Subject: Brass balance scale for our coin counters

Hello,

We fit out coin and bullion shops, and want a traditional equal-arm balance scale in polished brass, with two hanging pans. It will be used in front of customers all day, so it has to look good and weigh properly. We expect to take 300 a year, at no more than £240 each.

The clerk loads both pans while they rest on the counter, since coin gets dropped in. One thumb then raises them, at least 8 mm clear of the counter, with no more than 25 N of push and 25 mm of travel. It must also be possible to leave the pans raised with both hands free. Some people press far too hard, so 100 N from the thumb must do no damage.

Each pan should be at least 150 mm across and carry 1 kg. A careless 1.5 kg in each should leave nothing bent or marked. A difference of 0.1 g must show as at least 0.5 mm of movement where the clerk reads it. With a full kilogram on each side, the error should stay within 0.5 g.

The scale has to fit a space 490 mm wide, 340 mm deep and 600 mm high. Staff put it away every evening, so please keep it under 3.5 kg. Some of our counters slope, and it must stand safely on 5° with full pans raised.

It will be made by a small brass foundry and turning shop. They can't turn anything longer than 300 mm, and two people do all the bench fitting.

Regards,
Purchasing

---

## What the loads come to

Two full pans carry 2 kg. I allow about 1.06 kg for the beam, pans and everything else that hangs, so the lift raises 3.06 kg × 9.81 = 30 N. At 1.5 kg a pan it is 40 N.

Raising 30 N by 11 mm takes 330 N·mm of work. Over 22 mm of thumb travel that is 15 N, so force and travel both fit with no spring or gearing.

The fine target is harder. On a 135 mm arm, 0.1 g turns the beam with only 0.13 N·mm. A plain 5 mm pin under the coin alone resists with 0.15 × 19.6 N × 2.5 mm = 7.4 N·mm. The beam must therefore rock on hard knife edges.

## Raising the pans with one thumb

| Option | At the brief's limits | Result |
|---|---|---|
| Rod sliding in a hollow pillar | 428 mm of pillar in two lengths, so two bores over 200 mm deep, in line across a joint | Too much fitting |
| Straight cord or link from thumb lever to rocker tail | Crosses the pillar's axis 297 mm above the counter, inside the pillar joint | Weakens the joint |
| Cord under a pulley in the pillar, then up to a rocker | Two short slots, clear of the joint | Chosen |

The rocker turns on an axle 494 mm above the counter. Its nose carries the beam 86 mm ahead of the pillar, and the cord pulls its tail at a 96 mm arm. The cord tension is 30 × 86 / 96 = 27 N. At the lever it acts at 98 mm and the thumb at 178 mm, which gives 15 N. With the pans down the levers are slightly less favourable, and it is 16 N.

The front leg does three jobs. Its slot guides the lever, the floor of that slot is the lever's stop, and an M5 thumb screw through its top holds the lever down. The stop is close to the pad: at 100 N, the thin section 15 mm from the pad's centre sees 100 × 15 / 42 mm³ = 36 MPa, against a proof stress of about 80 MPa. With the thumb on the pad's outer rim it sees 71 MPa, which leaves little. There 100 N also tips the empty scale over its front foot, with 100 × (193 − 157) = 3,600 N·mm against about 9.81 × (1.06 × 71 + 1.64 × 157) = 3,300 N·mm.

## Standing up with the load out in front

Three feet cannot rock on an uneven counter. One leg points forwards, through the 100 mm between the pans, and its foot is 146 mm out, well beyond the load at 86 mm. The rear feet are 139 mm out.

The pillar exceeds the 300 mm turning limit, so it has two lengths, 225 mm and 218 mm with its spigot. They are pressed together because the flats of both bosses must line up, and a thread would stop at any angle.

## A beam that shows a tenth of a gram

The width allows arms of (490 − 170) / 2 = 160 mm. They would bend (160/135)³ = 1.7 times as much, and 135 mm is already sensitive enough.

All three edges lie in one line, so equal loads cancel at any tilt. The arms run 6.5 mm below that line, which helps to put the centre of gravity an estimated 3.3 mm under the centre edge. With a beam of about 400 g, 0.1 g gives 0.1 × 135 / (400 × 3.3) = 0.010 rad, or 0.9 mm at the pointer's top bead, 88 mm up.

An arm error of 0.07 mm costs 0.5 g at 1 kg. Rather than ask the foundry for that accuracy, I set each end edge 2.1 mm off its knife's axis and leave a square on the end. Turning it by 1° with a key moves the edge 0.037 mm along the arm.

The beam hangs in forked shears, which swing plumb from the rocker's nose. Their pin has a crowned middle, so they also find plumb along the beam, up to 3° of tilt. A 5° sideways slope leaves them 2° out, and the zero 88 × tan 2° = 3 mm off. The pointer moves behind the front leg of the shears, which hides its tip, and its bead is read against the leg.

## Pieces, materials and processes at 300 a year

| Pieces | Material | Process | What it asks of the shape |
|---|---|---|---|
| Legs, lever, rocker, shears, beam | Cast brass CC754S | Sand cast, fitting faces milled, polished | Flat parting, 2° draft, stock on milled faces |
| Hub, lever post, both pillar lengths | Brass C360 | Turned, slots and flats milled | Under 300 mm; round slot corners |
| Finials, knobs, pointer, pulley, thumb screw | Brass C360 | Turned | Thread reliefs, small lands at the tips |
| Lock nut, suspension pin | Steel 11SMnPb30 | Turned, blackened; nut flats milled | Short, stout threads |
| Knives, bearing rings | Tool steel O1 | Turned, hardened, ground | Edges inside the shank's circle |
| End hooks | Tool steel O1 | Cut flat, hardened, eye finished | Even sections |
| Stirrup | Brass sheet C260 | Cut, drilled, tapped | Posts wide enough for M1.6 |
| Pans | Brass sheet C260 | Spun, drilled | One smooth curve |
| Rings | Brass wire C260 | Bent, closed cold | Wire stout enough to need no solder |

The price rules out dies, so the shaped pieces come from sand patterns, and one pattern serves both rear legs. There are ten rings in each scale. Leaving them unsoldered saves the two fitters 3,000 joints a year.

Mass settles the pans. In 0.91 mm sheet each weighs about 28,200 mm² × 0.91 × 0.0085 = 220 g. Cast with 3 mm walls, the pair would add 1 kg and take the scale to 3.7 kg.

**Bought:** oval-link chain, dowels for the axles and lever pin, M1.6 countersunk screws, and 2.4 mm pre-stretched polyester cord.

## Putting it together

1. Silver-solder the legs into the hub.
2. Pass the rocker tail first through the upper pillar's slot and pin it. Press the pillar lengths together, then fit the pulley and top finial.
3. Screw the post through the hub into the pillar, line both up with the front leg, and tighten the lock nut.
4. Fit the lever, its pin and the thumb screw.
5. Press the bearing rings into the shears. Hold each hook in its box and drive in the end knife; fit the pointer and end finials.
6. Lower the shears over the beam, drive the centre knife through the front bearing, and close the shears with the stirrup.
7. Hang the shears on their pin, then fit the knobs, rings, chains and pans.
8. Reeve the cord, slide its lower hitch to set the lift, and whip the loops. Bed the scale in with 2 kg a pan, then with 1.5 kg heaped towards each chain in turn. Balance the beam last, because polishing changes it.

## Check against the brief

| Target | Verdict |
|---|---|
| 490 × 340 × 600 mm | Met: about 442 × 305 × 545 mm |
| Under 3.5 kg | Met: 2.7 kg |
| Pans 150 mm or more | Met: 170 mm outside, 168 mm inside |
| Lift 8 mm or more | Met on a level counter: 11 mm with the beam level, if full pans stretch the cord by less than 3 × 96 / 86 = 3.3 mm, which is to be measured. **Missed on a 5° sideways slope**, where the uphill pan loses 135 × tan 5° = 12 mm and touches |
| Thumb 25 N, 25 mm | Met by calculation: 15 to 16 N before friction, 22 mm |
| Stays raised hands-free | Met: the thumb screw holds the lever on its stop |
| 100 N from the thumb | **Missed at the pad's rim**, where it tips the empty scale; at the pad's centre met by calculation, with 36 MPa in the lever against about 80 MPa |
| 1 kg a pan | Met by calculation, apart from the bedding described below: a gathering ring carries 17 − 0.5 × 9.81 = 12 N and opens at about 31 N; the rings and cord are to be proof-loaded |
| 1.5 kg leaves no mark | **Missed at small contacts** until they are bedded in; 1.5 kg is then to be tested |
| 0.1 g shows 0.5 mm | About 0.9 mm by calculation with empty pans; full pans bend the arms and lessen it, so that and knife friction are to be tested |
| 0.5 g at 1 kg | To be tested on each scale; 2° on an end knife corrects it |
| Stands on 5° | **Missed**: estimated to tip at about 8°, which leaves too little for a knock; to be tested |
| Used all day | Not shown; wear of the cord and knife edges to be tested over repeated lifts |
| £240 | Not costed; to be priced before release, with the two fitters' hours for 300 a year; sand patterns, one rear-leg pattern, bar turning and unsoldered rings serve it |

The chain links and rings will bed slightly where they bear on each other. So will the crown of the suspension pin. It presses an estimated 400 MPa into the cast brass of the shears and will bed in over a patch under 2 mm long. I keep the crown because it lets the shears hang plumb.

The fitters therefore bed in every scale before they balance it. With 2 kg a pan the pin carries 40 + 9.81 = 50 N, against 40 N at 1.5 kg, and each gathering ring 17 + 0.5 × 9.81 = 22 N, against 17 N. That puts only 22 / 3 = 7 N on each chain. A lopsided 1.5 kg can put more on one, so 1.5 kg is also heaped towards each chain in turn.

The 8° is modest because the load hangs ahead of the pillar, which is the price of the rocker lift. The unsoldered gathering rings carry 17 N at 1.5 kg a pan, and should begin to open at about 31 N.

## Still to be done

None of this is in the model that follows. Items 1, 2 and 4 hold up its release, and so does the test in item 3.

1. Set the rear feet wider apart: on a 5° counter, 4.7 × 9.81 × (tan 8° − tan 5°) = 2.4 N of push near the beam tips the loaded scale. The spread has to be worked out and tested with full pans swinging, and it brings the legs nearer the pans.
2. Ask the buyer whether counters that slope sideways can have a level board under the feet and both pans. Lifting 8 + 12 = 20 mm instead would take 30 × 20 / 25 = 24 N before friction, and the rocker's fork would have to let the shears rock 5°.
3. Test that after bedding in, 1.5 kg leaves no new mark and opens no pan ring, whether it is spread evenly or heaped towards one chain.
4. Move the front foot out or the pad in until 100 N on the pad's rim can't tip the empty scale, then test the lever with that load.

design.py (build123d, millimetres) builds the pieces and their assembly, and ends with product, the parts list, where each made piece names the folder of its shop programs. Its other words: bodies: what moves as one, the first standing still; joins: how the copies of a body hold; joints: a tree, each at 0 in the pose drawn; after: joints that move first; holds_by: the pair that keeps a setting, or hand, or load; stops: copies that meet at the end of a range; couples: gears, screws, belts and cables; cables: drawn only; order: each copy with the way it comes from, and how far; show: about six seconds of the product at work; comes_out: pulls right out; slack: loose by nature, but captive; along: threaded on before the wire is fixed; in_place: wound, tied or threaded where it sits; carries: the load of its use; yearly: how many are made in a year; spec: the ratings, loads, sizes and flows of such a product; tolerances: datums, sizes and fits that matter, by piece. Part 1 of 2:

FILE: design.py
"""Brass equal-arm bank scale with a cord lift. The thumb lever points to -y and the beam lies along x."""
from math import acos, asin, atan2, cos, degrees, hypot, radians, sin, sqrt, tan

from build123d import *


PITCH = {1.6: 0.35, 2: 0.4, 3: 0.5, 4: 0.7, 5: 0.8, 8: 1.25}  # ISO metric coarse
SLIP, TIGHT = 0.03, 0.03  # reamed over and under ISO 2338 dowels
SIDE_PLAY = 0.4  # of a boss in its slot
DRAFT, STOCK, EDGE_R = 2, 1.5, 0.7  # castings lie flat and part at z = 0

# Tripod
HUB_Z, HUB_H, HUB_D, LEG_ANGLES = 54, 32, 25, (0, 120, 240)
HUB_BORE, MORTISE_W, TENON_T, TENON_X, SHOULDER_X = 8.2, 6.5, 6.4, 7.5, 12
LEG_T, CHEEKS_T, FOOT_D, FOOT_H, REAR_FOOT_X, FRONT_FOOT_X = 6, 13, 22, 7.5, 139, 146
SOLE_STOCK = 2.5  # the soles are milled flat, so that the stand bears out to their rims
GUIDE_W, GUIDE_FLOOR, GUIDE_ROOF, GUIDE_SAW_D = 6, 7, 44, 70
GUIDE_CUTS = [((35, 80), GUIDE_ROOF - GUIDE_SAW_D / 2), ((165, 119), GUIDE_FLOOR + GUIDE_SAW_D / 2)]  # inside of the slot
LOCK_X, LOCK_SEAT, LOCK_RIM_D, LOCK_RIM = 75, 53, 17, (6.5, 9)
LOCK_M, LOCK_GAP = 5, 0.1  # the tip is filed to this gap under the head, which seats before a hard turn can bend the lever
# Pillar and post are turned into line with the front leg by hand; the nut on the post's stud then locks both on the hub.
NUT_D, NUT_T = 19, 3
NUT_FLATS, NUT_GAP, SLEEVE_D, SLEEVE_L = 17, 0.5, 12, 6
RECESS_D, RECESS_L = SLEEVE_D + 0.2, SLEEVE_L + 0.5  # in the hub
POST_D, POST_L, FORK_W, FORK_L = 12, 28, 5, 15

# Pillar
LOWER_L, UPPER_L, FINIAL_L = 225, 203, 31
JOINT_D, JOINT_L, JOINT_FIT = 10, 15, 0.04  # the lengths are pressed together at the middle collar, the flats of both bosses held in line
PILLAR_M, PILLAR_THREAD, STUD_L, FINIAL_M, FINIAL_THREAD = 8, 13, 48, 5, 7
PULLEY_Z, ROCKER_Z, AXLE_D, LOWER_FLATS, UPPER_FLATS = 184, 494, 4, 20, 18
SLOT_W, LOWER_SLOT, UPPER_SLOT = 6, (-26, 14), (-14, 12)  # from the axles
LOWER_SLOT_R, UPPER_SLOT_R = 2.6, 1.8  # round corners
PULLEY_D, PULLEY_W, CORD_R = 20, SLOT_W - SIDE_PLAY, 9

# Lift; lever and rocker from their pivots
LEVER_Z, LEVER_T, LEVER_PIN_D, LEVER_SEAT = 28, 4.5, 3, 3
LEVER_EYE, LEVER_EYE_D, PAD, PAD_D, PAD_H = (143, -8.5), 4, (178, -19), 30, 5
ROCKER_T, NOSE, NOSE_T, NOSE_SLOT_W, TAIL, TAIL_D = 5, (86, 3), 13, 7, (-98, -6.5), 5
LEVER_BOSS, ROCKER_BOSS = (11.5, FORK_W - SIDE_PLAY), (19, SLOT_W - SIDE_PLAY)  # diameter, thickness
NOSE_BOSS, SHEARS_BOSS = (14, NOSE_T), (12, NOSE_SLOT_W - 1)  # the shears have room to rock across
NOSE_SLOT_L, NOSE_ROOF = 26, 12  # inside of the fork
PIN_D, PIN_PLAY, SMALL_M, SMALL_THREAD = 5, 0.05, 4, 6
PIN_L = NOSE_T + SIDE_PLAY  # the knobs lock on the pin's shoulders and leave the fork unsqueezed
CROWN_R, RELIEF_R, RELIEF_L = 10, 2.1, NOSE_SLOT_W + 0.6  # the shears touch only the pin's crown, and so hang plumb along the beam too
CORD_D, LOW_LOOP, HIGH_LOOP, BINDING = 2.4, 26, 7, 17  # pre-stretched polyester braid; the lower loop is a rolling hitch, slid to set the lift and then whipped

# Shears, from their pin
HEAD_D, HEAD_Y, HEAD_T, HEAD_END, INDEX_Y = 38, -17, 5, -29, -26.5
PIERCING_D, PIERCING_X, PIERCING_Y = 3, 4.5, -19
SHEARS_GAP, SHEARS_W, SHEARS_T = 17, 29, 4.6
BEADS, BEAD_H, LINES, LINE_DEPTH = (-29.5, -114.5), 2.6, (-62.5, -64.5), 0.3
EYE_Y, EYE_D, DROP_Y, DROP_D, DROP_HOLE = -123.5, 14.5, -133, 7.5, 2.5
TAIL_X, TAIL_TOP, TAIL_END, STIRRUP_Y = 12, -135, -147, -154.5
EYE_GAP, EYE_GAP_TOP = 16.5, -116  # milled between the eyes
STIRRUP_T, STIRRUP_H, STIRRUP_BAR, STIRRUP_POST = 3.42, 12.5, 4, 2.5  # posts stout enough for a thread
SCREW_Y, SCREW_M, SCREW_L, SCREW_HEAD, SCREW_HOLE = -144.5, 1.6, 6, 3, 1.8  # ISO 2009
BEARING_D, BEARING_BORE, BEARING_L = 8, 5.2, 8  # pressed into the bare shears, over a block that fills the milled gap and stops their lips
LIP_R, LIP_SLANT, END_FLOAT = 3.4, 10, 0.5  # the inner end slants, so that after its float the beam meets only a lip just under the edge

# Beam, from the centre knife's edge; all three edges lie at y = 0
# It is adjusted last. A key on an end knife's square turns it in its seat and moves its edge 0.04 along the arm for each degree,
# until full loads balance when swapped; the heavier box is filed in its mouth, and the pans are paired by mass.
ARM, AXIS_Y, BOX_D, BOX_T, BOX_SEAT = 135, -6.5, 24, 12, 11.2
CAVITY_W, CAVITY_L, CAVITY_TOP, MOUTH_Y = 6.5, 11.5, 2.5, -12  # inside
BLOCK_W, BLOCK_T, BLOCK_TOP = 17, 12, 16.5
THRUST_BOSS = (14, BLOCK_T)  # milled flush with the block, where the lips of the bearings meet it
DROP_M, DROP_THREAD, END_M, END_THREAD = 2, 3.5, 3, 5
KNIFE_D, BLADE_D, PILOT_D, KNIFE_FIT = 5, 4.8, 4, 0.02  # shank; blade, which passes the seat untouched; an end knife's far journal
EDGE_OFF, EDGE_ANGLE = 2.1, 60  # from the knife's axis
SQUARE, SQUARE_L = 3.5, 2
CENTRE_EDGES = [(-SHEARS_W / 2, -BLOCK_T / 2), (BLOCK_T / 2, SHEARS_W / 2)]
END_EDGES = [(-CAVITY_W / 2 - 0.25, CAVITY_W / 2 + 0.25)]  # the edge runs into both walls and leaves the hook no shoulder
HOOK_T, HOOK_EYES, HOOK_BORES, HOOK_SPAN, HOOK_WAIST = 2.28, (9, 11.5), (6, 6.5), 22, 4.5

# Pans and chains
RING_D, PAN_RING_D = 14.4, 12.8  # on the wire's centre line
RING_WIRE, CORD_RING_WIRE, PAN_RING_WIRE = 2, 2.5, 1.6  # half-hard wire, closed cold
LINKS, LINK_PITCH, LINK_W, LINK_WIRE, LINK_PLAY = 48, 6, 6.2, 1.2, 0.15
CHAIN_ANGLES, CHAIN_SPREAD, CHAIN_ROLL = (180, 300, 60), (0, 28, -28), (0, 30, -30)
PAN_TURNS = (-6, 4)  # the pans are free to turn on their hooks
PAN_D, PAN_H, PAN_HOLE_D, PAN_HOLE_DOWN = 170, 35, 4, 5
PAN_T, PAN_FLAT_D = 0.91, 44

LOWER_Z, POST_Z = HUB_Z + HUB_H, HUB_Z - NUT_T - NUT_GAP
UPPER_Z, POST_PIN, TENON_Y = LOWER_Z + LOWER_L, POST_Z - LEVER_Z, HUB_Z + HUB_H / 2
LOWER_AXLE, UPPER_AXLE = PULLEY_Z - LOWER_Z, ROCKER_Z - UPPER_Z
LOCK_L = LOCK_SEAT + LOCK_GAP - LEVER_Z - LEVER_SEAT
FINIAL_HOLE = UPPER_L - UPPER_AXLE - UPPER_SLOT[1] + 1
CENTRE_SEAT, END_SEATS = (0, EDGE_OFF), [(-ARM, -EDGE_OFF), (ARM, -EDGE_OFF)]
SHANK_R, PILOT_R = (KNIFE_D + KNIFE_FIT) / 2, (PILOT_D + KNIFE_FIT) / 2
PAN_R = (((PAN_D - PAN_FLAT_D) / 2) ** 2 + PAN_H ** 2) / (2 * PAN_H)
RIM_ANGLE = acos(1 - PAN_H / PAN_R)
HOLE_ANGLE = RIM_ANGLE - PAN_HOLE_DOWN / PAN_R


def spigot(d, length):
    """A threaded spigot under z = 0, with its chamfer and relief."""
    p, root = PITCH[d], d / 2 - 0.75 * PITCH[d]
    return [(0, -length), (root, -length), (d / 2, 0.75 * p - length), (d / 2, -2.5 * p), (root, -1.75 * p), (root, 0)]


def collar(z, r):
    """A bead between two fillets, on a shaft of radius r."""
    return [(r, z - 6.5, 2), (r + 1.5, z - 5), (r + 1.5, z - 3), (r + 4.8, z, 2), (r + 1.5, z + 3), (r + 1.5, z + 5), (r, z + 6.5, 2)]


def egg(z, r, neck, half, radius):
    """An egg-shaped boss between two necks."""
    return [(neck, z - half), (r, z, radius), (neck, z + half)]


def barrel(d, h, chamfer):
    return [(0, 0), (d / 2 - chamfer, 0), (d / 2, chamfer), (d / 2, h - chamfer), (d / 2 - chamfer, h), (0, h)]


# Turned profiles: corners (r, z) or (r, z, radius)
HUB = barrel(HUB_D, HUB_H, 0.5)
LOCK_NUT = [*barrel(NUT_D, NUT_T, 0.8)[:-1], (SLEEVE_D / 2, NUT_T), *barrel(SLEEVE_D, NUT_T + SLEEVE_L, 0.5)[3:]]
POST = [*spigot(PILLAR_M, STUD_L), (POST_D / 2, 0), *barrel(POST_D, POST_L, 1)[3:]]
JOINT = [(0, -JOINT_L), (JOINT_D / 2 - 0.4, -JOINT_L), *(((JOINT_D + JOINT_FIT) / 2, z) for z in (1.5 - JOINT_L, -2)), *((JOINT_D / 2 - 0.3, z) for z in (-1.2, 0))]
LOWER_PILLAR = [*HUB[:3], (HUB_D / 2, 6, 3), (10.3, 8.5), (10.3, 16.5), (11.3, 18, 1), (10, 19.5), (6.3, 27, 7), (8.3, 31), (10.3, 33, 0.8), (8.3, 34.5), (12.3, 40, 7),
                (7, 51, 9), (9.8, 56.5), (9.8, 58), (12.7, 61, 2), (9.8, 64), (9.8, 65.5), (8.3, 67, 2), *egg(LOWER_AXLE, 17.5, 8.3, 17, 24), *collar(135.5, 7.9),
                *collar(LOWER_L - 5, 7.5)[:-1], (0, LOWER_L)]
UPPER_PILLAR = [*JOINT, (8.5, 0), (8.5, 0.5), (7.4, 2, 2), (6, 147.5), (7, 148.5), (7, 150.5), (9.8, 153, 1.5), (6.3, 156, 2), (5.2, 162, 8),
                *egg(UPPER_AXLE, 15.5, 5.4, 18.5, 24), (6.3, UPPER_L - 0.5, 0.4), (5.5, UPPER_L), (0, UPPER_L)]
TOP_FINIAL = [*spigot(FINIAL_M, FINIAL_THREAD), (4.8, 0), (3.8, 6, 6), (8, 11, 1.8), (5.3, 14.5, 2), (2.9, 20.5, 1.5), (5.6, 23, 4), (5.6, FINIAL_L, 5.4), (0, FINIAL_L)]
PULLEY = [(0, 0), (PULLEY_D / 2, 0), (PULLEY_D / 2, 0.4), (7.2, PULLEY_W / 2, 1.4), (PULLEY_D / 2, PULLEY_W - 0.4), (PULLEY_D / 2, PULLEY_W), (0, PULLEY_W)]
THUMB_SCREW = [*spigot(LOCK_M, LOCK_L), (5.5, 0), (5.5, 1), (4, 2.5, 1), *[(LOCK_RIM_D / 2, z) for z in LOCK_RIM], (8, 9.5), (6, 9.5), (6, 10), (0, 10.5)]
PIN_END = [*((r, z - PIN_L / 2) for r, z in spigot(SMALL_M, SMALL_THREAD)), *(((PIN_D - PIN_PLAY) / 2, -z / 2) for z in (PIN_L, RELIEF_L + 1)), (RELIEF_R, -RELIEF_L / 2)]
PIN = [*PIN_END, (2.54, 0, CROWN_R), *((r, -z) for r, z in reversed(PIN_END))]
KNOB = [(0, 0), (6.5, 0), (6.5, 1.2), (4.5, 3.3, 1.2), (7.8, 6.5), (7.8, 7.5), (0.4, 16), (0, 16)]
BEARING = [(0, 0), (LIP_R, 0), *(((BEARING_D + TIGHT) / 2, z) for z in (2, BEARING_L)), (0, BEARING_L)]
BLADE = [(0, -SHEARS_W / 2), (BLADE_D / 2, -SHEARS_W / 2), (BLADE_D / 2, -BLOCK_T / 2), (SHANK_R, 0.8 - BLOCK_T / 2)]
CENTRE_KNIFE = [*BLADE, *((r, -z) for r, z in reversed(BLADE))]
END_KNIFE = [(0, -BOX_T / 2 - 0.5), (PILOT_R - 0.3, -BOX_T / 2 - 0.5), (PILOT_R, -BOX_T / 2), (PILOT_R, -CAVITY_W / 2), (BLADE_D / 2, -CAVITY_W / 2),
             (BLADE_D / 2, CAVITY_W / 2 - 0.8), (SHANK_R, CAVITY_W / 2), (SHANK_R, BOX_T / 2 + SQUARE_L), (0, BOX_T / 2 + SQUARE_L)]
SCREW = [(0, -SCREW_L), (SCREW_M / 2, -SCREW_L), (SCREW_M / 2, (SCREW_M - SCREW_HEAD) / 2), (SCREW_HEAD / 2, 0), (0, 0)]
POINTER = [*spigot(SMALL_M, SMALL_THREAD), (3.2, 0), (3.2, 4.5), (5.2, 6.3, 0.8), (3, 8), (2, 68), (3, 69), (2.4, 69.8), (3.9, 71.5, 1), (2.4, 73), (2.7, 73.7),
           (1.9, 75), (2.1, 75.6), (0.4, 80), (0, 80)]
END_FINIAL = [*spigot(END_M, END_THREAD), (4.2, 0), (3.4, 1.2, 0.8), (5, 3, 1), (3.3, 4.8), (3.6, 5.4), (2.5, 6.8), (2.7, 7.3), (0.4, 11), (0, 11)]
DROP_FINIAL = [*spigot(DROP_M, DROP_THREAD), (3.2, 0), (3.2, 0.8), (2.2, 2, 0.5), (4.2, 4.3, 1.2), (2.2, 6.5), (2.6, 7.8, 1), (1.5, 9.8), (1.8, 10.6), (0.4, 13.5), (0, 13.5)]
BEAM_ARM = [(0, 0), (7.5, 0), (7.3, 40, 900), (5.5, 111), (6, 111.7), (5.5, 112.4), (6.5, 114, 1), (4.6, 117.5, 3), (6.8, 121, 2), (4, 126), (0, 126)]
BOX = [(0, -BOX_T / 2), (BOX_D / 2 - 0.2, -BOX_T / 2, EDGE_R), (BOX_D / 2, 0), (BOX_D / 2 - 0.2, BOX_T / 2, EDGE_R), (0, BOX_T / 2)]

# Cast outlines: corners (x, y) or (x, y, radius)
LEG_ROOT = [(TENON_X + 2, HUB_Z + 1, 1), (TENON_X + 2, LOWER_Z - 1, 1)]
REAR_LEG = [*LEG_ROOT, (18, 85, 7), (25, 78.5, 14), (47, 77.5, 22), (62, 53, 20), (78.5, 52.5, 1), (80, 31, 20), (124, 23, 20), (133, 1, 1), (123, 1, 2),
            (117, 13, 12), (71, 21, 22), (64, 40, 3), (48, 41, 22), (28, 65, 16), (14, 55, 4)]
FRONT_LEG = [*LEG_ROOT, (19, 85, 7), (27, 78, 14), (55, 79, 20), (64, LOCK_SEAT, 6), (83, LOCK_SEAT, 1), (81, 31, 17), (131, 19, 20), (140, 1, 1), (124, 1, 2),
             (118, 11, 12), (68, 21, 14), (67, 43, 3), (56, 47, 20), (33, 66, 20), (14, 55, 4)]
FRONT_LEG_PLAN = [(0, LEG_T / 2), (48, LEG_T / 2, 20), (68, CHEEKS_T / 2, 20), (FRONT_FOOT_X, CHEEKS_T / 2)]
LEVER = [(-4, -5, 4), (-4, 5.5, 4), (40, 3, 30), (54, 9, 1), (58, LEVER_SEAT, 4), (90, LEVER_SEAT, 100), (120, -3, 60), (135, -10, 4), (138.5, -2.5, 5), (153, -3, 12),
         (159, -12, 8), (167, -15, 1), (184, -15, 1), (184, -18, 1), (170, GUIDE_FLOOR - LEVER_Z, 20),  # rib under the pad
         (133, GUIDE_FLOOR - LEVER_Z, 30), (105, -11, 90), (40, -8, 200)]
ROCKER = [(20, 5, 30), (55, 24, 48), (96.5, 12.5, 12), (95.5, -7, 9.5), (76, -7, 9.5), (76, 12.5, 5), (56, 13, 40), (12, -9.5, 35), (-14, -8.5, 40), (-70, 13, 45),
          (-89, 9.5, 10), (-97, 2, 2), (-88.5, -3.5, 6), (-89.5, -14, 7), (-106, -14, 10), (-111.5, -4, 1.2), (-108.5, -2.5, 1.2), (-102, -8.5, 6), (-98, -8.5, 1),
          (-97, -5.5, 1), (-109, 4, 1.2), (-103, 16, 14), (-74, 23, 55), (-22, 6.5, 60)]
ROCKER_PLAN = [(-120, ROCKER_T / 2), (30, ROCKER_T / 2, 60), (70, NOSE_T / 2 - 0.3, 60), (100, NOSE_T / 2 - 0.3)]
SHEARS_SECTION = [(SHEARS_GAP / 2, 0), (SHEARS_GAP / 2 + 0.1, SHEARS_T / 2), (SHEARS_W / 2 - 0.5, SHEARS_T / 2, 1.5), (SHEARS_W / 2, 0)]
SHEARS_WINDOW = [(1, INDEX_Y), (3, INDEX_Y + 3.5, 2), (SHEARS_GAP / 2, INDEX_Y + 3, 2.5), (SHEARS_GAP / 2, HEAD_END - 1)]
SHEARS_TAIL = [(SHEARS_GAP / 2 - STOCK, TAIL_TOP, 1), (TAIL_X + 1.5, TAIL_TOP, 1), (TAIL_X, TAIL_TOP - 5, 8), (TAIL_X, TAIL_END, 1), (SHEARS_GAP / 2 - STOCK, TAIL_END, 1)]
BEAM_BLOCK = [(BLOCK_W / 2, BLOCK_TOP + STOCK, 1), (BLOCK_W / 2, AXIS_Y, 1)]
BEAM_BELLY = [(14, AXIS_Y + 2, 1), (14, -13, 1), (6, -14.5, 15)]
BEAM_PLAN = [(0, BLOCK_T / 2), (14, BLOCK_T / 2), (20, 8), (ARM, 8)]
STIRRUP = [(SHEARS_GAP / 2, 0, 0.5), (SHEARS_GAP / 2, STIRRUP_H, 0.5), (SHEARS_GAP / 2 - STIRRUP_POST, STIRRUP_H, 0.5), (SHEARS_GAP / 2 - STIRRUP_POST, STIRRUP_BAR, 0.5)]


def outline(corners):
    with BuildSketch() as sketch:
        with BuildLine():
            FilletPolyline([c[:2] for c in corners], radius=[c[2] if c[2:] else 0 for c in corners], close=True)
        make_face()
    return sketch.face()


def both_sides(half):
    return outline(half + [(-x, *rest) for x, *rest in reversed(half)])


def both_faces(half):
    return outline(half + [(x, -z, *rest) for x, z, *rest in reversed(half) if z])


def turned(corners):
    with BuildPart() as body:
        with BuildSketch(Plane.XZ):
            add(outline(corners))
        revolve(axis=Axis.Z)
    return body.part


def drafted(face, thickness, plan=None, rounded=False):
    """A flat casting, drafted both ways from its parting; a plan thins it along x."""
    with BuildPart() as body:
        extrude(face, thickness / 2, dir=(0, 0, 1))
        draft(body.faces().sort_by(Axis.Z)[1:-1], Plane.XY, DRAFT)
        if plan:
            with BuildSketch(Plane.XZ):
                add(both_faces(plan))
            extrude(amount=100, both=True, mode=Mode.INTERSECT)
        if rounded:
            sides = [f for f in body.faces() if abs(f.normal_at().Z) < 0.5]
            fillet([e for f in sides for e in f.edges() if min(v.Z for v in e.vertices()) > 1], EDGE_R)
        mirror(about=Plane.XY)
    return body.part


def pad(d, h):
    """A disc along y, crowned on both faces for draft."""
    return turned([(0, 0), (d / 2, d / 35, EDGE_R), (d / 2, h - d / 35, EDGE_R), (0, h)]).rotate(Axis.X, -90)


def boss(d, thickness):
    """A round boss with stock on both faces."""
    half = thickness / 2 + STOCK
    return turned([(0, -half), (d / 2 - 0.3, -half), (d / 2, 0), (d / 2 - 0.3, half), (0, half)])


def cheeks(at, size, left):
    """What the mill takes off both faces of a casting."""
    with BuildPart() as room:
        with Locations(at):
            Box(size, size, 30)
            Box(size, size, left, mode=Mode.SUBTRACT)
    return room.part


def drilled_depth(d, depth):
    return depth + 3 * PITCH[d]


def drilled(d, depth):
    """A blind hole under z = 0, with the drill's point."""
    return turned([(0, 0), (0, -depth - 0.3 * d), (d / 2, -depth), (d / 2, 0)])


def tapped(d, depth):
    """A blind tapped hole under z = 0."""
    core, floor = (d - PITCH[d]) / 2, drilled_depth(d, depth)
    return turned([(0, 0), (0, -floor - 0.6 * core), (core, -floor), (core, -depth), (d / 2, -depth), (d / 2, 0)])


def make_hub():
    with BuildPart() as hub:
        add(turned(HUB))
        Hole(HUB_BORE / 2)
        add(drilled(RECESS_D, RECESS_L), rotation=(180, 0, 0), mode=Mode.SUBTRACT)
        with PolarLocations(TENON_X, len(LEG_ANGLES)):
            Box(HUB_D, MORTISE_W, HUB_H, align=(Align.MIN, Align.CENTER, Align.MIN), mode=Mode.SUBTRACT)
    return hub.part

def leg_casting(scroll, foot_x):
    with BuildPart() as leg:
        add(scroll)
        with Locations((foot_x, -SOLE_STOCK)):
            add(pad(FOOT_D, FOOT_H + SOLE_STOCK))
        add(drafted(both_sides([(SHOULDER_X, LOWER_Z - 0.5), (SHOULDER_X, HUB_Z + 0.5)]), TENON_T + 2 * STOCK))
        split(bisect_by=Plane.YZ.offset(TENON_X - STOCK))
    return leg.part


def rear_leg_casting():
    return leg_casting(drafted(outline(REAR_LEG), LEG_T, rounded=True), REAR_FOOT_X)


def front_leg_casting():
    return leg_casting(drafted(outline(FRONT_LEG), CHEEKS_T + 1, FRONT_LEG_PLAN, rounded=True), FRONT_FOOT_X)


def with_tenon_and_sole(casting):
    with BuildPart() as leg:
        add(casting)
        add(cheeks((TENON_X, TENON_Y), HUB_H, TENON_T), mode=Mode.SUBTRACT)
        split(bisect_by=Plane.YZ.offset(TENON_X))
        split(bisect_by=Plane.ZX)
    return leg.part


def make_rear_leg():
    return with_tenon_and_sole(rear_leg_casting())

def make_front_leg():
    with BuildPart() as leg:
        add(with_tenon_and_sole(front_leg_casting()))
        with BuildSketch():  # guide slot; its floor is the lever's stop
            for (x0, x1), y in GUIDE_CUTS:
                SlotCenterPoint(((x0 + x1) / 2, y), (x1, y), GUIDE_SAW_D)
        extrude(amount=GUIDE_W / 2, both=True, mode=Mode.SUBTRACT)
        with Locations(Location((LOCK_X, LOCK_SEAT, 0), (-90, 0, 0))):
            Hole(LOCK_M / 2, LOCK_SEAT - GUIDE_ROOF + 1)
    return leg.part


def make_lock_nut():
    with BuildPart() as nut:
        add(turned(LOCK_NUT))
        Hole(PILLAR_M / 2)
        Box(NUT_FLATS, 2 * NUT_D, 2 * NUT_D, mode=Mode.INTERSECT)
    return nut.part


def make_lever_post():
    with BuildPart() as post:  # its stud draws the pillar down on the hub
        add(turned(POST))
        with Locations((0, 0, POST_L)):
            Box(POST_D, FORK_W, 2 * FORK_L, mode=Mode.SUBTRACT)
        with Locations(Location((0, 0, POST_PIN), (90, 0, 0))):
            Hole((LEVER_PIN_D - TIGHT) / 2)
            # the pin slips through the first tine, and is tight only in the one that lies on the anvil
            Cylinder((LEVER_PIN_D + SLIP) / 2, POST_D, align=(Align.CENTER, Align.CENTER, Align.MAX), mode=Mode.SUBTRACT)
    return post.part


def pillar(profile, axle, flats, slot, radius):
    """A turned length whose boss has a slot, two flats and an axle hole."""
    with BuildPart() as body:
        add(turned(profile))
        with BuildSketch(Plane.YZ):
            with Locations((0, axle + sum(slot) / 2)):
                RectangleRounded(SLOT_W, slot[1] - slot[0], radius)
            with Locations((flats, axle), (-flats, axle)):
                Rectangle(flats, 2 * flats)
        extrude(amount=flats, both=True, mode=Mode.SUBTRACT)
        with Locations(Location((0, 0, axle), (90, 0, 0))):
            Hole((AXLE_D - TIGHT) / 2)
    return body.part


def make_lower_pillar():
    with BuildPart() as body:
        add(pillar(LOWER_PILLAR, LOWER_AXLE, LOWER_FLATS, LOWER_SLOT, LOWER_SLOT_R))
        add(tapped(PILLAR_M, PILLAR_THREAD + 2), rotation=(180, 0, 0), mode=Mode.SUBTRACT)
        with Locations((0, 0, LOWER_L)):
            add(drilled(JOINT_D - 0.2, JOINT_L + 2), mode=Mode.SUBTRACT)
            Hole(JOINT_D / 2, JOINT_L + 1)
    return body.part


def make_upper_pillar():
    with BuildPart() as body:
        add(pillar(UPPER_PILLAR, UPPER_AXLE, UPPER_FLATS, UPPER_SLOT, UPPER_SLOT_R))
        with Locations((0, 0, UPPER_L)):
            Hole(FINIAL_M / 2, FINIAL_HOLE)
    return body.part


def make_top_finial():
    return turned(TOP_FINIAL)


def make_pulley():
    with BuildPart() as pulley:
        add(turned(PULLEY))
        Hole((AXLE_D + SLIP) / 2)
    return pulley.part


def lever_casting():
    with BuildPart() as lever:
        add(drafted(outline(LEVER), LEVER_T, rounded=True))
        add(boss(*LEVER_BOSS))
        with Locations(PAD):
            add(pad(PAD_D, PAD_H))
    return lever.part


def make_lever():
    with BuildPart() as lever:
        add(lever_casting())
        add(cheeks((0, 0), *LEVER_BOSS), mode=Mode.SUBTRACT)
        Hole((LEVER_PIN_D + SLIP) / 2)
        with Locations(LEVER_EYE):
            Hole(LEVER_EYE_D / 2)
    return lever.part


def make_thumb_screw():
    return turned(THUMB_SCREW)  # knurled on the rim


def rocker_casting():
    with BuildPart() as rocker:
        add(drafted(outline(ROCKER), NOSE_T, ROCKER_PLAN, rounded=True))
        add(boss(*ROCKER_BOSS))
        with Locations(NOSE):
            add(boss(*NOSE_BOSS))
    return rocker.part


def make_rocker():
    with BuildPart() as rocker:
        add(rocker_casting())
        add(cheeks((0, 0), *ROCKER_BOSS), mode=Mode.SUBTRACT)
        add(cheeks(NOSE, *NOSE_BOSS), mode=Mode.SUBTRACT)
        with Locations((NOSE[0], NOSE_ROOF)):
            Box(NOSE_SLOT_L, NOSE_SLOT_L, NOSE_SLOT_W, align=(Align.CENTER, Align.MAX, Align.CENTER), mode=Mode.SUBTRACT)
        for at, d in ((0, 0), AXLE_D + SLIP), (NOSE, PIN_D), (TAIL, TAIL_D):
            with Locations(at):
                Hole(d / 2)
    return rocker.part


def make_suspension_pin():
    return turned(PIN)


def make_knob():
    with BuildPart() as knob:
        add(turned(KNOB))
        add(tapped(SMALL_M, SMALL_THREAD + 1), rotation=(180, 0, 0), mode=Mode.SUBTRACT)
    return knob.part


def shears_casting():
    width, middle = (SHEARS_W - SHEARS_GAP) / 2, (SHEARS_W + SHEARS_GAP) / 4
    with BuildSketch() as head:  # the point over its window is the zero mark
        with Locations((0, HEAD_Y)):
            Circle(HEAD_D / 2)
        split(bisect_by=Plane.XZ.offset(-HEAD_END), keep=Keep.BOTTOM)
        add(both_sides(SHEARS_WINDOW), mode=Mode.SUBTRACT)
    with BuildPart() as shears:
        with BuildSketch(Plane.XZ.offset(-BEADS[0])):
            add(both_faces(SHEARS_SECTION))
        extrude(amount=BEADS[0] - BEADS[1] + 4)
        with Locations([(middle, y) for y in BEADS]):
            add(drafted(both_sides([(width / 2 + 0.6, s * BEAD_H / 2, 1.2) for s in (1, -1)]), SHEARS_T + 1.2))
        for y, d, h, stock in (EYE_Y, EYE_D, width + 0.4, STOCK + 0.5), (DROP_Y, DROP_D, width - 1, 0):
            with Locations((middle - h / 2 - stock, y)):
                add(pad(d, h + stock), rotation=(0, 0, -90))
        add(drafted(outline(SHEARS_TAIL), SHEARS_T, rounded=True))
        mirror(about=Plane.YZ)
        add(drafted(head.face(), HEAD_T, rounded=True))
        add(boss(*SHEARS_BOSS))
    return shears.part


def make_shears():
    with BuildPart() as shears:
        add(shears_casting())
        add(cheeks((0, 0), *SHEARS_BOSS), mode=Mode.SUBTRACT)
        Hole(PIN_D / 2)
        with Locations((PIERCING_X, PIERCING_Y), (-PIERCING_X, PIERCING_Y)):
            Hole(PIERCING_D / 2)
        with BuildSketch(Plane.YZ):
            for y, d in (EYE_Y, BEARING_D), (DROP_Y, DROP_HOLE):
                with Locations((y, 0)):
                    Circle(d / 2)
            with Locations([(y, s * (SHEARS_T / 2 + LINE_DEPTH)) for y in LINES for s in (1, -1)]):
                RegularPolygon(2 * LINE_DEPTH, 4)
        extrude(amount=SHEARS_W, both=True, mode=Mode.SUBTRACT)
        for gap, top in (EYE_GAP, EYE_GAP_TOP), (SHEARS_GAP, TAIL_TOP):  # inner faces of the eyes; seats for the stirrup
            with Locations((0, top)):
                Box(gap, SHEARS_W, SHEARS_W, align=(Align.CENTER, Align.MAX, Align.CENTER), mode=Mode.SUBTRACT)
        with Locations([Location((s * TAIL_X, SCREW_Y, 0), (0, 90 * s, 0)) for s in (1, -1)]):
            CounterSinkHole(SCREW_HOLE / 2, SCREW_HEAD / 2, SCREW_L, 90)
    return shears.part


def make_stirrup():
    with BuildPart() as stirrup:  # it ties the tails of the shears under the beam
        extrude(both_sides(STIRRUP), STIRRUP_T / 2, both=True)
        with Locations(Location((0, SCREW_Y - STIRRUP_Y, 0), (0, 90, 0))):
            Hole(SCREW_M / 2)
        with Locations(Rotation(90, 0, 0)):
            Hole(DROP_M / 2)
    return stirrup.part


def slotted_screw():
    with BuildPart() as screw:
        add(turned(SCREW))
        Box(SCREW_HEAD, SCREW_M / 4, SCREW_M / 2, mode=Mode.SUBTRACT)
    return screw.part


def make_bearing():
    with BuildPart() as ring:
        add(turned(BEARING))
        Hole(BEARING_BORE / 2)
        split(bisect_by=Plane(Location((LIP_R, 0, 0), (0, LIP_SLANT, 0))))
    return ring.part


def beam_casting():
    with BuildPart() as beam:
        with Locations((0, AXIS_Y)):
            add(turned(BEAM_ARM), rotation=(0, 90, 0))
        with BuildSketch(Plane.XZ):  # the arms flatten into the block's faces
            add(both_faces(BEAM_PLAN))
        extrude(amount=BOX_D, both=True, mode=Mode.INTERSECT)
        with Locations((ARM, AXIS_Y)):
            add(turned(BOX))
        mirror(about=Plane.YZ)
        for shape in BEAM_BLOCK, BEAM_BELLY:
            add(drafted(both_sides(shape), BLOCK_T, rounded=True))
        with Locations(CENTRE_SEAT):
            add(boss(*THRUST_BOSS))
    return beam.part


def make_beam():
    with BuildPart() as beam:
        add(beam_casting())
        add(cheeks(CENTRE_SEAT, *THRUST_BOSS), mode=Mode.SUBTRACT)
        with Locations((0, BLOCK_TOP)):  # seats for the pointer and the finials
            Box(2 * (ARM + BOX_SEAT), 2 * BOX_D, BOX_D, align=(Align.CENTER, Align.MAX, Align.CENTER), mode=Mode.INTERSECT)
        with Locations(CENTRE_SEAT):
            Hole(KNIFE_D / 2)
        with Locations(END_SEATS):
            Hole(PILOT_D / 2)
            Cylinder(KNIFE_D / 2, BOX_T, align=(Align.CENTER, Align.CENTER, Align.MIN), mode=Mode.SUBTRACT)
        for y, length in (CAVITY_TOP, CAVITY_L), (MOUTH_Y, BOX_D + CAVITY_W):
            with BuildSketch(Plane.XZ.offset(-y)):
                with GridLocations(2 * ARM, 0, 2, 1):
                    SlotOverall(length, CAVITY_W)
            extrude(amount=BOX_D, mode=Mode.SUBTRACT)
        with Locations(Location((0, BLOCK_TOP, 0), (-90, 0, 0))):
            add(tapped(SMALL_M, SMALL_THREAD + 1), mode=Mode.SUBTRACT)
        with Locations([Location((s * (ARM + BOX_SEAT), AXIS_Y, 0), (0, 90, 0)) for s in (1, -1)]):
            Hole(END_M / 2, BOX_SEAT)
    return beam.part


def knife(profile, edges):
    """A turned pin; over each span it is ground to an edge that points along +x."""
    flank = KNIFE_D * tan(radians(EDGE_ANGLE / 2))
    with BuildPart() as pin:
        add(turned(profile))
        for z0, z1 in edges:
            with BuildSketch(Plane.XY.offset(z0)):
                Circle(KNIFE_D)
                Polygon((EDGE_OFF, 0), (EDGE_OFF - KNIFE_D, flank), (EDGE_OFF - KNIFE_D, -flank), align=None, mode=Mode.SUBTRACT)
            extrude(amount=z1 - z0, mode=Mode.SUBTRACT)
    return pin.part


def make_centre_knife():
    return knife(CENTRE_KNIFE, CENTRE_EDGES)


def make_end_knife():
    with BuildPart() as pin:  # driven in until its blade's shoulder meets the far wall of the box
        add(knife(END_KNIFE, END_EDGES))
        with BuildSketch(Plane.XY.offset(BOX_T / 2)):
            Circle(KNIFE_D)
            Rectangle(SQUARE, SQUARE, mode=Mode.SUBTRACT)
        extrude(amount=SQUARE_L, mode=Mode.SUBTRACT)
    return pin.part


def hook_outline():
    with BuildSketch() as sketch:
        Circle(HOOK_EYES[0] / 2)
        with Locations((0, -HOOK_SPAN)):
            Circle(HOOK_EYES[1] / 2)
        Rectangle(HOOK_WAIST, HOOK_SPAN, align=(Align.CENTER, Align.MAX))
        fillet([v for v in sketch.vertices() if abs(abs(v.X) - HOOK_WAIST / 2) < 0.01], 3)
    return sketch.face()


def make_hook():
    with BuildPart() as hook:
        extrude(hook_outline(), HOOK_T / 2, both=True)
        for y, d in zip((0, -HOOK_SPAN), HOOK_BORES):
            with Locations((0, y)):
                Hole(d / 2)
    return hook.part


def make_pointer():
    return turned(POINTER)


def make_end_finial():
    return turned(END_FINIAL)


def make_drop_finial():
    return turned(DROP_FINIAL)


def ring(d, wire):
    with BuildPart() as hoop:  # its ends butt, unsoldered; it is drawn whole
        Torus(d / 2, wire / 2)
    return hoop.part


def make_ring():
    return ring(RING_D, RING_WIRE)


def make_cord_ring():
    return ring(RING_D, CORD_RING_WIRE)


def make_pan_ring():
    return ring(PAN_RING_D, PAN_RING_WIRE)


def dowel(d, length):
    """ISO 2338."""
    with BuildPart() as pin:
        Cylinder(d / 2, length, align=(Align.CENTER, Align.CENTER, Align.MIN))
        chamfer(pin.edges().filter_by(GeomType.CIRCLE), d / 10)
    return pin.part

def make_chain():
    """Oval-link brass chain, hanging down from the inside of its first link."""
    with BuildSketch(Plane.XZ) as oval:
        SlotOverall(LINK_PITCH + LINK_WIRE, LINK_W - LINK_WIRE, rotation=90)
    path = oval.sketch.wire()
    with BuildPart() as link:
        with BuildSketch(Plane(path @ 0, z_dir=path % 0)):
            Circle(LINK_WIRE / 2)
        sweep(path=path)
    return Compound([Location((0, 0, -(k + 0.5) * LINK_PITCH), 90 * k) * link.solid() for k in range(LINKS)])


def pan_wall(angle, inward):
    """A point (r, z) of the pan's curved wall, where it has turned up by this angle."""
    return PAN_FLAT_D / 2 + (PAN_R - inward) * sin(angle), PAN_R - (PAN_R - inward) * cos(angle)


def make_pan():
    with BuildPart() as pan:
        with BuildSketch(Plane.XZ):
            with BuildLine():
                inside, outside = (pan_wall(RIM_ANGLE, t) for t in (PAN_T, 0))
                Polyline((PAN_FLAT_D / 2, PAN_T), (0, PAN_T), (0, 0), (PAN_FLAT_D / 2, 0))
                TangentArc((PAN_FLAT_D / 2, 0), outside, tangent=(1, 0))
                TangentArc((PAN_FLAT_D / 2, PAN_T), inside, tangent=(1, 0))
                Line(inside, outside)
            make_face()
        revolve(axis=Axis.Z)
        r, z = pan_wall(HOLE_ANGLE, PAN_T / 2)
        with PolarLocations(r, len(CHAIN_ANGLES), CHAIN_ANGLES[0]), Locations(Location((0, 0, z), (0, -degrees(HOLE_ANGLE), 0))):
            Hole(PAN_HOLE_D / 2, 3)
    return pan.part


def hung(hole_d, thickness, wire):
    """From the centre of a hole to the centre of the ring that hangs in it."""
    return hole_d / 2 + sqrt(((RING_D - wire) / 2) ** 2 - (thickness / 2) ** 2) - 0.03


def side(x, z):
    """A point in the plane of lever and rocker."""
    return FRONT * x + UP * z


def along(at, axis):
    return Plane(at, z_dir=axis).location

def cord_run(eye, hand):
    """Where the cord from an eye meets the pulley, and its direction from that eye."""
    x, z = eye.dot(FRONT), eye.Z - PULLEY_Z
    angle = atan2(z, x) + hand * acos(CORD_R / hypot(x, z))
    touch = side(CORD_R * cos(angle), PULLEY_Z + CORD_R * sin(angle))
    return touch, (touch - eye).normalized()


# Places with the pans raised: the lever lies on the front foot, held there by the thumb screw.
FRONT, RIGHT, UP = Vector(0, -1, 0), Vector(1, 0, 0), Vector(0, 0, 1)
FACING = Rot(0, 0, -90)
UPRIGHT, ACROSS = FACING * Rot(90, 0, 0), Rot(90, 0, 0)
LEVER_AT, ROCKER_AT, PULLEY_AT = UP * LEVER_Z, UP * ROCKER_Z, UP * PULLEY_Z
LOCK_AT = side(LOCK_X, LEVER_Z + LEVER_SEAT + LOCK_L)
PIN_AT = ROCKER_AT + side(*NOSE)
EDGE_AT = PIN_AT + UP * (EYE_Y - BEARING_BORE / 2)
ENDS = [EDGE_AT + RIGHT * s * ARM for s in (-1, 1)]
LEVER_EYE_AT, TAIL_AT = LEVER_AT + side(*LEVER_EYE), ROCKER_AT + side(*TAIL)
(LOW_TOUCH, LOW_WAY), (HIGH_TOUCH, HIGH_WAY) = cord_run(LEVER_EYE_AT, -1), cord_run(TAIL_AT, 1)
LOW_RING = LEVER_EYE_AT + LOW_WAY * hung(LEVER_EYE_D, LEVER_T, CORD_RING_WIRE)
HIGH_RING = TAIL_AT + HIGH_WAY * hung(TAIL_D, ROCKER_T, CORD_RING_WIRE)

# Under each end knife hang a hook, a gathering ring, three chains, three pan rings and the pan.
GATHER_AT = [Location(end - UP * (HOOK_BORES[0] / 2 + HOOK_SPAN + hung(HOOK_BORES[1], HOOK_T, RING_WIRE)), turn) for end, turn in zip(ENDS, PAN_TURNS)]
HOLE_R, HOLE_Z = pan_wall(HOLE_ANGLE, PAN_T / 2)
REACH = LINKS * LINK_PITCH - (RING_WIRE + PAN_RING_WIRE) / 2 - 2 * LINK_PLAY + PAN_RING_D
PAN_DROP = RING_D / 2 + sqrt(REACH ** 2 - HOLE_R ** 2) + HOLE_Z
CLEARANCE = GATHER_AT[0].position.Z - PAN_DROP
CHAINS, PAN_RINGS = [], []
for angle, spread, roll in zip(CHAIN_ANGLES, CHAIN_SPREAD, CHAIN_ROLL):
    out = RIGHT.rotate(Axis.Z, angle)
    top, hole = -UP.rotate(Axis.X, -spread) * RING_D / 2, out * HOLE_R + UP * (HOLE_Z - PAN_DROP)
    up = (top - hole).normalized()
    CHAINS.append(Plane(top + up * (RING_WIRE / 2 + LINK_PLAY), x_dir=up.cross(out), z_dir=up).location * Rot(0, 0, 90 + roll))
    PAN_RINGS.append(Plane(hole + up * PAN_RING_D / 2, x_dir=up, z_dir=up.cross(out)).location)

if __name__ == "__main__":
    rear_leg, knob, bearing, end_knife, end_finial = make_rear_leg(), make_knob(), make_bearing(), make_end_knife(), make_end_finial()
    hook, hoop, cord_ring, pan_ring, chain, pan = make_hook(), make_ring(), make_cord_ring(), make_pan_ring(), make_chain(), make_pan()
    screw = slotted_screw()
    assembly = Compound(children=[
        Pos(0, 0, HUB_Z) * FACING * make_hub(),  # Hub-1
        UPRIGHT * make_front_leg(),  # Front leg-1
        *[Rot(0, 0, a) * UPRIGHT * rear_leg for a in LEG_ANGLES[1:]],  # Rear leg
        Pos(0, 0, HUB_Z - NUT_T) * make_lock_nut(),  # Lock nut-1
        Pos(0, 0, POST_Z) * FACING * Rot(180, 0, 0) * make_lever_post(),  # Lever post-1
        Pos(0, 0, LOWER_Z) * FACING * make_lower_pillar(),  # Lower pillar-1
        Pos(0, 0, UPPER_Z) * FACING * make_upper_pillar(),  # Upper pillar-1
        Pos(0, 0, UPPER_Z + UPPER_L) * make_top_finial(),  # Top finial-1
        along(PULLEY_AT - RIGHT * PULLEY_W / 2, RIGHT) * make_pulley(),  # Pulley-1
        along(PULLEY_AT - RIGHT * LOWER_FLATS / 2, RIGHT) * dowel(AXLE_D, LOWER_FLATS),  # Pulley axle-1
        along(ROCKER_AT - RIGHT * UPPER_FLATS / 2, RIGHT) * dowel(AXLE_D, UPPER_FLATS),  # Rocker axle-1
        along(LEVER_AT - RIGHT * POST_D / 2, RIGHT) * dowel(LEVER_PIN_D, POST_D),  # Lever pin-1
        Pos(LEVER_AT) * UPRIGHT * make_lever(),  # Lever-1
        Pos(LOCK_AT) * make_thumb_screw(),  # Thumb screw-1
        Pos(ROCKER_AT) * UPRIGHT * make_rocker(),  # Rocker-1
        along(PIN_AT, RIGHT) * make_suspension_pin(),  # Suspension pin-1
        *[along(PIN_AT + way * PIN_L / 2, way) * knob for way in (-RIGHT, RIGHT)],  # Knob
        Pos(PIN_AT) * UPRIGHT * make_shears(),  # Shears-1
        *[Plane(PIN_AT + UP * EYE_Y + way * (BLOCK_T / 2 + END_FLOAT), x_dir=-UP, z_dir=way).location * bearing for way in (-FRONT, FRONT)],  # Bearing
        Pos(PIN_AT + UP * STIRRUP_Y) * UPRIGHT * make_stirrup(),  # Stirrup-1
        *[along(PIN_AT + UP * SCREW_Y + way * TAIL_X, way) * screw for way in (-FRONT, FRONT)],  # Stirrup screw
        along(PIN_AT + UP * STIRRUP_Y, -UP) * make_drop_finial(),  # Drop finial-1
        Pos(EDGE_AT) * ACROSS * make_beam(),  # Beam-1
        Plane(EDGE_AT + UP * EDGE_OFF, x_dir=-UP, z_dir=FRONT).location * make_centre_knife(),  # Centre knife-1
        *[Plane(end - UP * EDGE_OFF, x_dir=UP, z_dir=FRONT).location * end_knife for end in ENDS],  # End knife
        along(EDGE_AT + UP * BLOCK_TOP, UP) * make_pointer(),  # Pointer-1
        *[along(EDGE_AT + UP * AXIS_Y + way * (ARM + BOX_SEAT), way) * end_finial for way in (-RIGHT, RIGHT)],  # End finial
        *[Pos(end - UP * HOOK_BORES[0] / 2) * ACROSS * hook for end in ENDS],  # Hook
        *[at * UPRIGHT * hoop for at in GATHER_AT],  # Ring
        *[Plane(at, x_dir=way, z_dir=way.cross(RIGHT)).location * cord_ring for at, way in ((LOW_RING, LOW_WAY), (HIGH_RING, HIGH_WAY))],  # Cord ring
        *[at * place * chain for at in GATHER_AT for place in CHAINS],  # Chain
        *[at * place * pan_ring for at in GATHER_AT for place in PAN_RINGS],  # Pan ring
        *[at * Pos(0, 0, -PAN_DROP) * pan for at in GATHER_AT],  # Pan
    ])


def made(name, material="brass C360", finish="polished brass", **more):
    return {name: {"folder": name.lower().replace(" ", "_"), "material": material, "finish": finish, **more}}


def thread(male, d, start, end):
    return {"male": male, "d": d, "pitch": PITCH[d], "from": start, "to": end}


def stud(d, length):
    return thread(True, d, [0, 0, -length], [0, 0, -1.75 * PITCH[d]])


def copies(name, *numbers):
    return [f"{name}-{n}" for n in numbers]


def put(names, way, travel, **more):
    return {"put": names.split(", "), "from": way, "travel": travel, **more}


def cord_end(body, ring_at, way, loop, binding):
    """The cord's loop round a ring and the whipping that closes it."""
    aside, wire = way.cross(RIGHT) * (CORD_D + CORD_RING_WIRE) / 2, ring_at + way * RING_D / 2
    neck = wire + way * loop
    return [{"d": CORD_D, "finish": CORD, "through": [[body, neck, -way], [body, wire + aside, -way], [body, wire - way * aside.length, -aside.normalized()],
                                                      [body, wire - aside, way], [body, neck, way]]},
            {"d": 2 * CORD_D, "finish": CORD, "through": [[body, neck, way], [body, neck + way * binding, way]]}]


CAST, SHEET, HARD, CORD = "brass CC754S", "brass C260", "tool steel O1", "#5a4636 paint"
LIFT = degrees(asin(CLEARANCE / NOSE[0]))  # rocker's turn that sets the pans down
TAIL_ARM, LEVER_ARM = (TAIL_AT - ROCKER_AT).cross(HIGH_WAY).length, (LEVER_EYE_AT - LEVER_AT).cross(LOW_WAY).length
STROKE = LIFT * TAIL_ARM / LEVER_ARM
UNSCREW = 360 * (LOCK_X + LOCK_M / 2) * sin(radians(STROKE)) / PITCH[LOCK_M]
SWING = degrees(asin(CLEARANCE / ARM))  # until a pan meets the counter
HOOK_OUT, HOOK_IN = 14, 7  # until the hook meets its box, and the pan the front leg
SHEARS_SWING = [-9, 60]  # until the pans meet the rear legs, and the head the rocker
SHEARS = ["Shears-1", "Bearing-1", "Bearing-2"]
HANGERS = {"near pan": (1, (1, 2, 3)), "far pan": (2, (4, 5, 6))}


def lowered(share):
    return {"press": STROKE * share, "plumb": LIFT * share, "roll": STROKE * share * LEVER_ARM / CORD_R}


def tilted(angle):
    return {"weigh": angle, "near hang": -angle, "far hang": -angle}


product = {
    "name": "Brass bank scale",
    "yearly": 300,
    "pieces": {
        **made("Hub"), **made("Rear leg", CAST),
        **made("Lock nut", "free-cutting steel 11SMnPb30", "blackened steel", threads=[thread(False, PILLAR_M, [0, 0, 0], [0, 0, NUT_T + SLEEVE_L])]),
        **made("Front leg", CAST, threads=[thread(False, LOCK_M, [LOCK_X, LOCK_SEAT, 0], [LOCK_X, GUIDE_ROOF, 0])]),
        **made("Lever post", threads=[stud(PILLAR_M, STUD_L)]),
        **made("Lower pillar", threads=[thread(False, PILLAR_M, [0, 0, 0], [0, 0, PILLAR_THREAD + 2])]),
        **made("Upper pillar", threads=[thread(False, FINIAL_M, [0, 0, UPPER_L], [0, 0, UPPER_L - FINIAL_HOLE])]),
        **made("Top finial", threads=[stud(FINIAL_M, FINIAL_THREAD)]),
        **made("Pulley"), **made("Lever", CAST), **made("Rocker", CAST), **made("Shears", CAST),
        **made("Thumb screw", threads=[stud(LOCK_M, LOCK_L)]),
        **made("Suspension pin", "free-cutting steel 11SMnPb30", "blackened steel",
               threads=[thread(True, SMALL_M, [0, 0, s * PIN[0][1]], [0, 0, s * PIN[4][1]]) for s in (1, -1)]),
        **made("Knob", threads=[thread(False, SMALL_M, [0, 0, 0], [0, 0, SMALL_THREAD + 1])]),
        **made("Beam", CAST, threads=[thread(False, SMALL_M, [0, BLOCK_TOP, 0], [0, BLOCK_TOP - SMALL_THREAD - 1, 0]),
                                      *[thread(False, END_M, [s * (ARM + BOX_SEAT), AXIS_Y, 0], [s * (ARM + CAVITY_L / 2), AXIS_Y, 0]) for s in (1, -1)]]),
        **made("Stirrup", SHEET, threads=[thread(False, DROP_M, [0, 0, 0], [0, STIRRUP_BAR, 0]),
                                          *[thread(False, SCREW_M, *([s * (SHEARS_GAP / 2 - x), SCREW_Y - STIRRUP_Y, 0] for x in (0, STIRRUP_POST))) for s in (1, -1)]]),
        **made("Pointer", threads=[stud(SMALL_M, SMALL_THREAD)]),
        **made("End finial", threads=[stud(END_M, END_THREAD)]),
        **made("Drop finial", threads=[stud(DROP_M, DROP_THREAD)]),
        **made("Centre knife", HARD, "steel"), **made("End knife", HARD, "steel"),
        **made("Bearing", HARD, "blackened steel"), **made("Hook", HARD, "blackened steel"),
        **made("Ring", SHEET), **made("Cord ring", SHEET, set=True), **made("Pan ring", SHEET), **made("Pan", SHEET),
        "Chain": {"bought": "brass oval-link chain 1.2 x 6, 48 links", "material": SHEET, "finish": "polished brass", "grams": 9},
        "Stirrup screw": {"bought": f"brass slotted countersunk screw ISO 2009 M{SCREW_M}x{SCREW_L}", "material": "brass C360", "finish": "polished brass",
                          "threads": [thread(True, SCREW_M, [0, 0, -SCREW_L], [0, 0, SCREW[2][1]])]},
        "Pulley axle": {"bought": f"ISO2338 {AXLE_D}x{LOWER_FLATS}"},
        "Rocker axle": {"bought": f"ISO2338 {AXLE_D}x{UPPER_FLATS}"},
        "Lever pin": {"bought": f"ISO2338 {LEVER_PIN_D}x{POST_D}"},
    },
    "bodies": {
        "stand": ["Hub-1"],
        "lever": ["Lever-1", "Cord ring-1"],  # both cord rings swivel in their eyes
        "thumb screw": ["Thumb screw-1"],
        "pulley": ["Pulley-1"],
        "rocker": ["Rocker-1", "Suspension pin-1", "Knob-1", "Knob-2", "Cord ring-2"],  # the pin and its knobs can turn in the fork
        "shears": [*SHEARS, "Stirrup-1", *copies("Stirrup screw", 1, 2), "Drop finial-1"],
        "beam": ["Beam-1", "Centre knife-1", "Pointer-1", *copies("End knife", 1, 2), *copies("End finial", 1, 2)],
        **{body: [f"Hook-{n}", f"Ring-{n}", f"Pan-{n}", *copies("Chain", *three), *copies("Pan ring", *three)] for body, (n, three) in HANGERS.items()},
    },
    "joins": [  # every thread but the thumb screw's also takes thread lock
        *[[leg, "Hub-1", "solder"] for leg in ("Front leg-1", "Rear leg-1", "Rear leg-2")],  # silver solder
        ["Upper pillar-1", "Lower pillar-1", "press"],
        ["Lever pin-1", "Lever post-1", "press"], ["Pulley axle-1", "Lower pillar-1", "press"], ["Rocker axle-1", "Upper pillar-1", "press"],
        *[[bearing, "Shears-1", "press"] for bearing in copies("Bearing", 1, 2)],
        *[[edge, "Beam-1", "press"] for edge in ("Centre knife-1", "End knife-1", "End knife-2")],
        ["Cord ring-1", "Lever-1", "linked"],
        ["Cord ring-2", "Rocker-1", "linked"],  # an open hook, in which the cord's pull keeps the ring
        *[[f"Ring-{n}", f"Hook-{n}", "linked"] for n in (1, 2)],
        *[[a, b, "linked"] for n, three in HANGERS.values() for k in three
          for a, b in ((f"Chain-{k}", f"Ring-{n}"), (f"Pan ring-{k}", f"Chain-{k}"), (f"Pan ring-{k}", f"Pan-{n}"))],
    ],
    "joints": [
        {"name": "unscrew", "type": "screw", "on": "stand", "moves": "thumb screw", "at": LOCK_AT, "axis": UP, "pitch": PITCH[LOCK_M],
         "range": [0, 360 * LOCK_L / PITCH[LOCK_M]], "comes_out": True},
        # with the screw out the lever rises 2 degrees more, to the roof of its guide, while the chains go slack
        {"name": "press", "type": "hinge", "on": "stand", "moves": "lever", "at": LEVER_AT, "axis": -RIGHT, "range": [0, STROKE],
         "after": {"unscrew": UNSCREW}, "holds_by": ["Thumb screw-1", "Lever-1"]},
        {"name": "roll", "type": "hinge", "on": "stand", "moves": "pulley", "at": PULLEY_AT, "axis": RIGHT},
        {"name": "lift", "type": "hinge", "on": "stand", "moves": "rocker", "at": ROCKER_AT, "axis": RIGHT, "range": [0, LIFT]},
        # the shears fall back to plumb when let go; they also rock 3 degrees across
        {"name": "plumb", "type": "hinge", "on": "rocker", "moves": "shears", "at": PIN_AT, "axis": -RIGHT, "range": SHEARS_SWING, "holds_by": "load"},
        {"name": "weigh", "type": "hinge", "on": "shears", "moves": "beam", "at": EDGE_AT, "axis": FRONT, "range": [-SWING, SWING], "holds_by": "load"},
        {"name": "near hang", "type": "hinge", "on": "beam", "moves": "near pan", "at": ENDS[0], "axis": FRONT, "range": [-HOOK_OUT, HOOK_IN], "slack": True},
        {"name": "far hang", "type": "hinge", "on": "beam", "moves": "far pan", "at": ENDS[1], "axis": FRONT, "range": [-HOOK_IN, HOOK_OUT], "slack": True},
    ],
    "stops": [{"joint": "press", "at": 0, "between": ["Lever-1", "Front leg-1"]},
              {"joint": "press", "at": STROKE, "between": ["Lever-1", "Thumb screw-1"]}],
    "couples": [{"follows": "lift", "drive": "press", "ratio": LEVER_ARM / TAIL_ARM, "cable": True}],  # the ratio grows 10% over the stroke
    "cables": [
        {"d": CORD_D, "finish": CORD, "through": [["lever", LOW_RING + LOW_WAY * (RING_D / 2 + LOW_LOOP), LOW_WAY], ["stand", LOW_TOUCH, LOW_WAY],
                                                  ["stand", HIGH_TOUCH, -HIGH_WAY], ["rocker", HIGH_RING + HIGH_WAY * (RING_D / 2 + HIGH_LOOP), -HIGH_WAY]]},
        *cord_end("lever", LOW_RING, LOW_WAY, LOW_LOOP, BINDING), *cord_end("rocker", HIGH_RING, HIGH_WAY, HIGH_LOOP, BINDING),
    ],
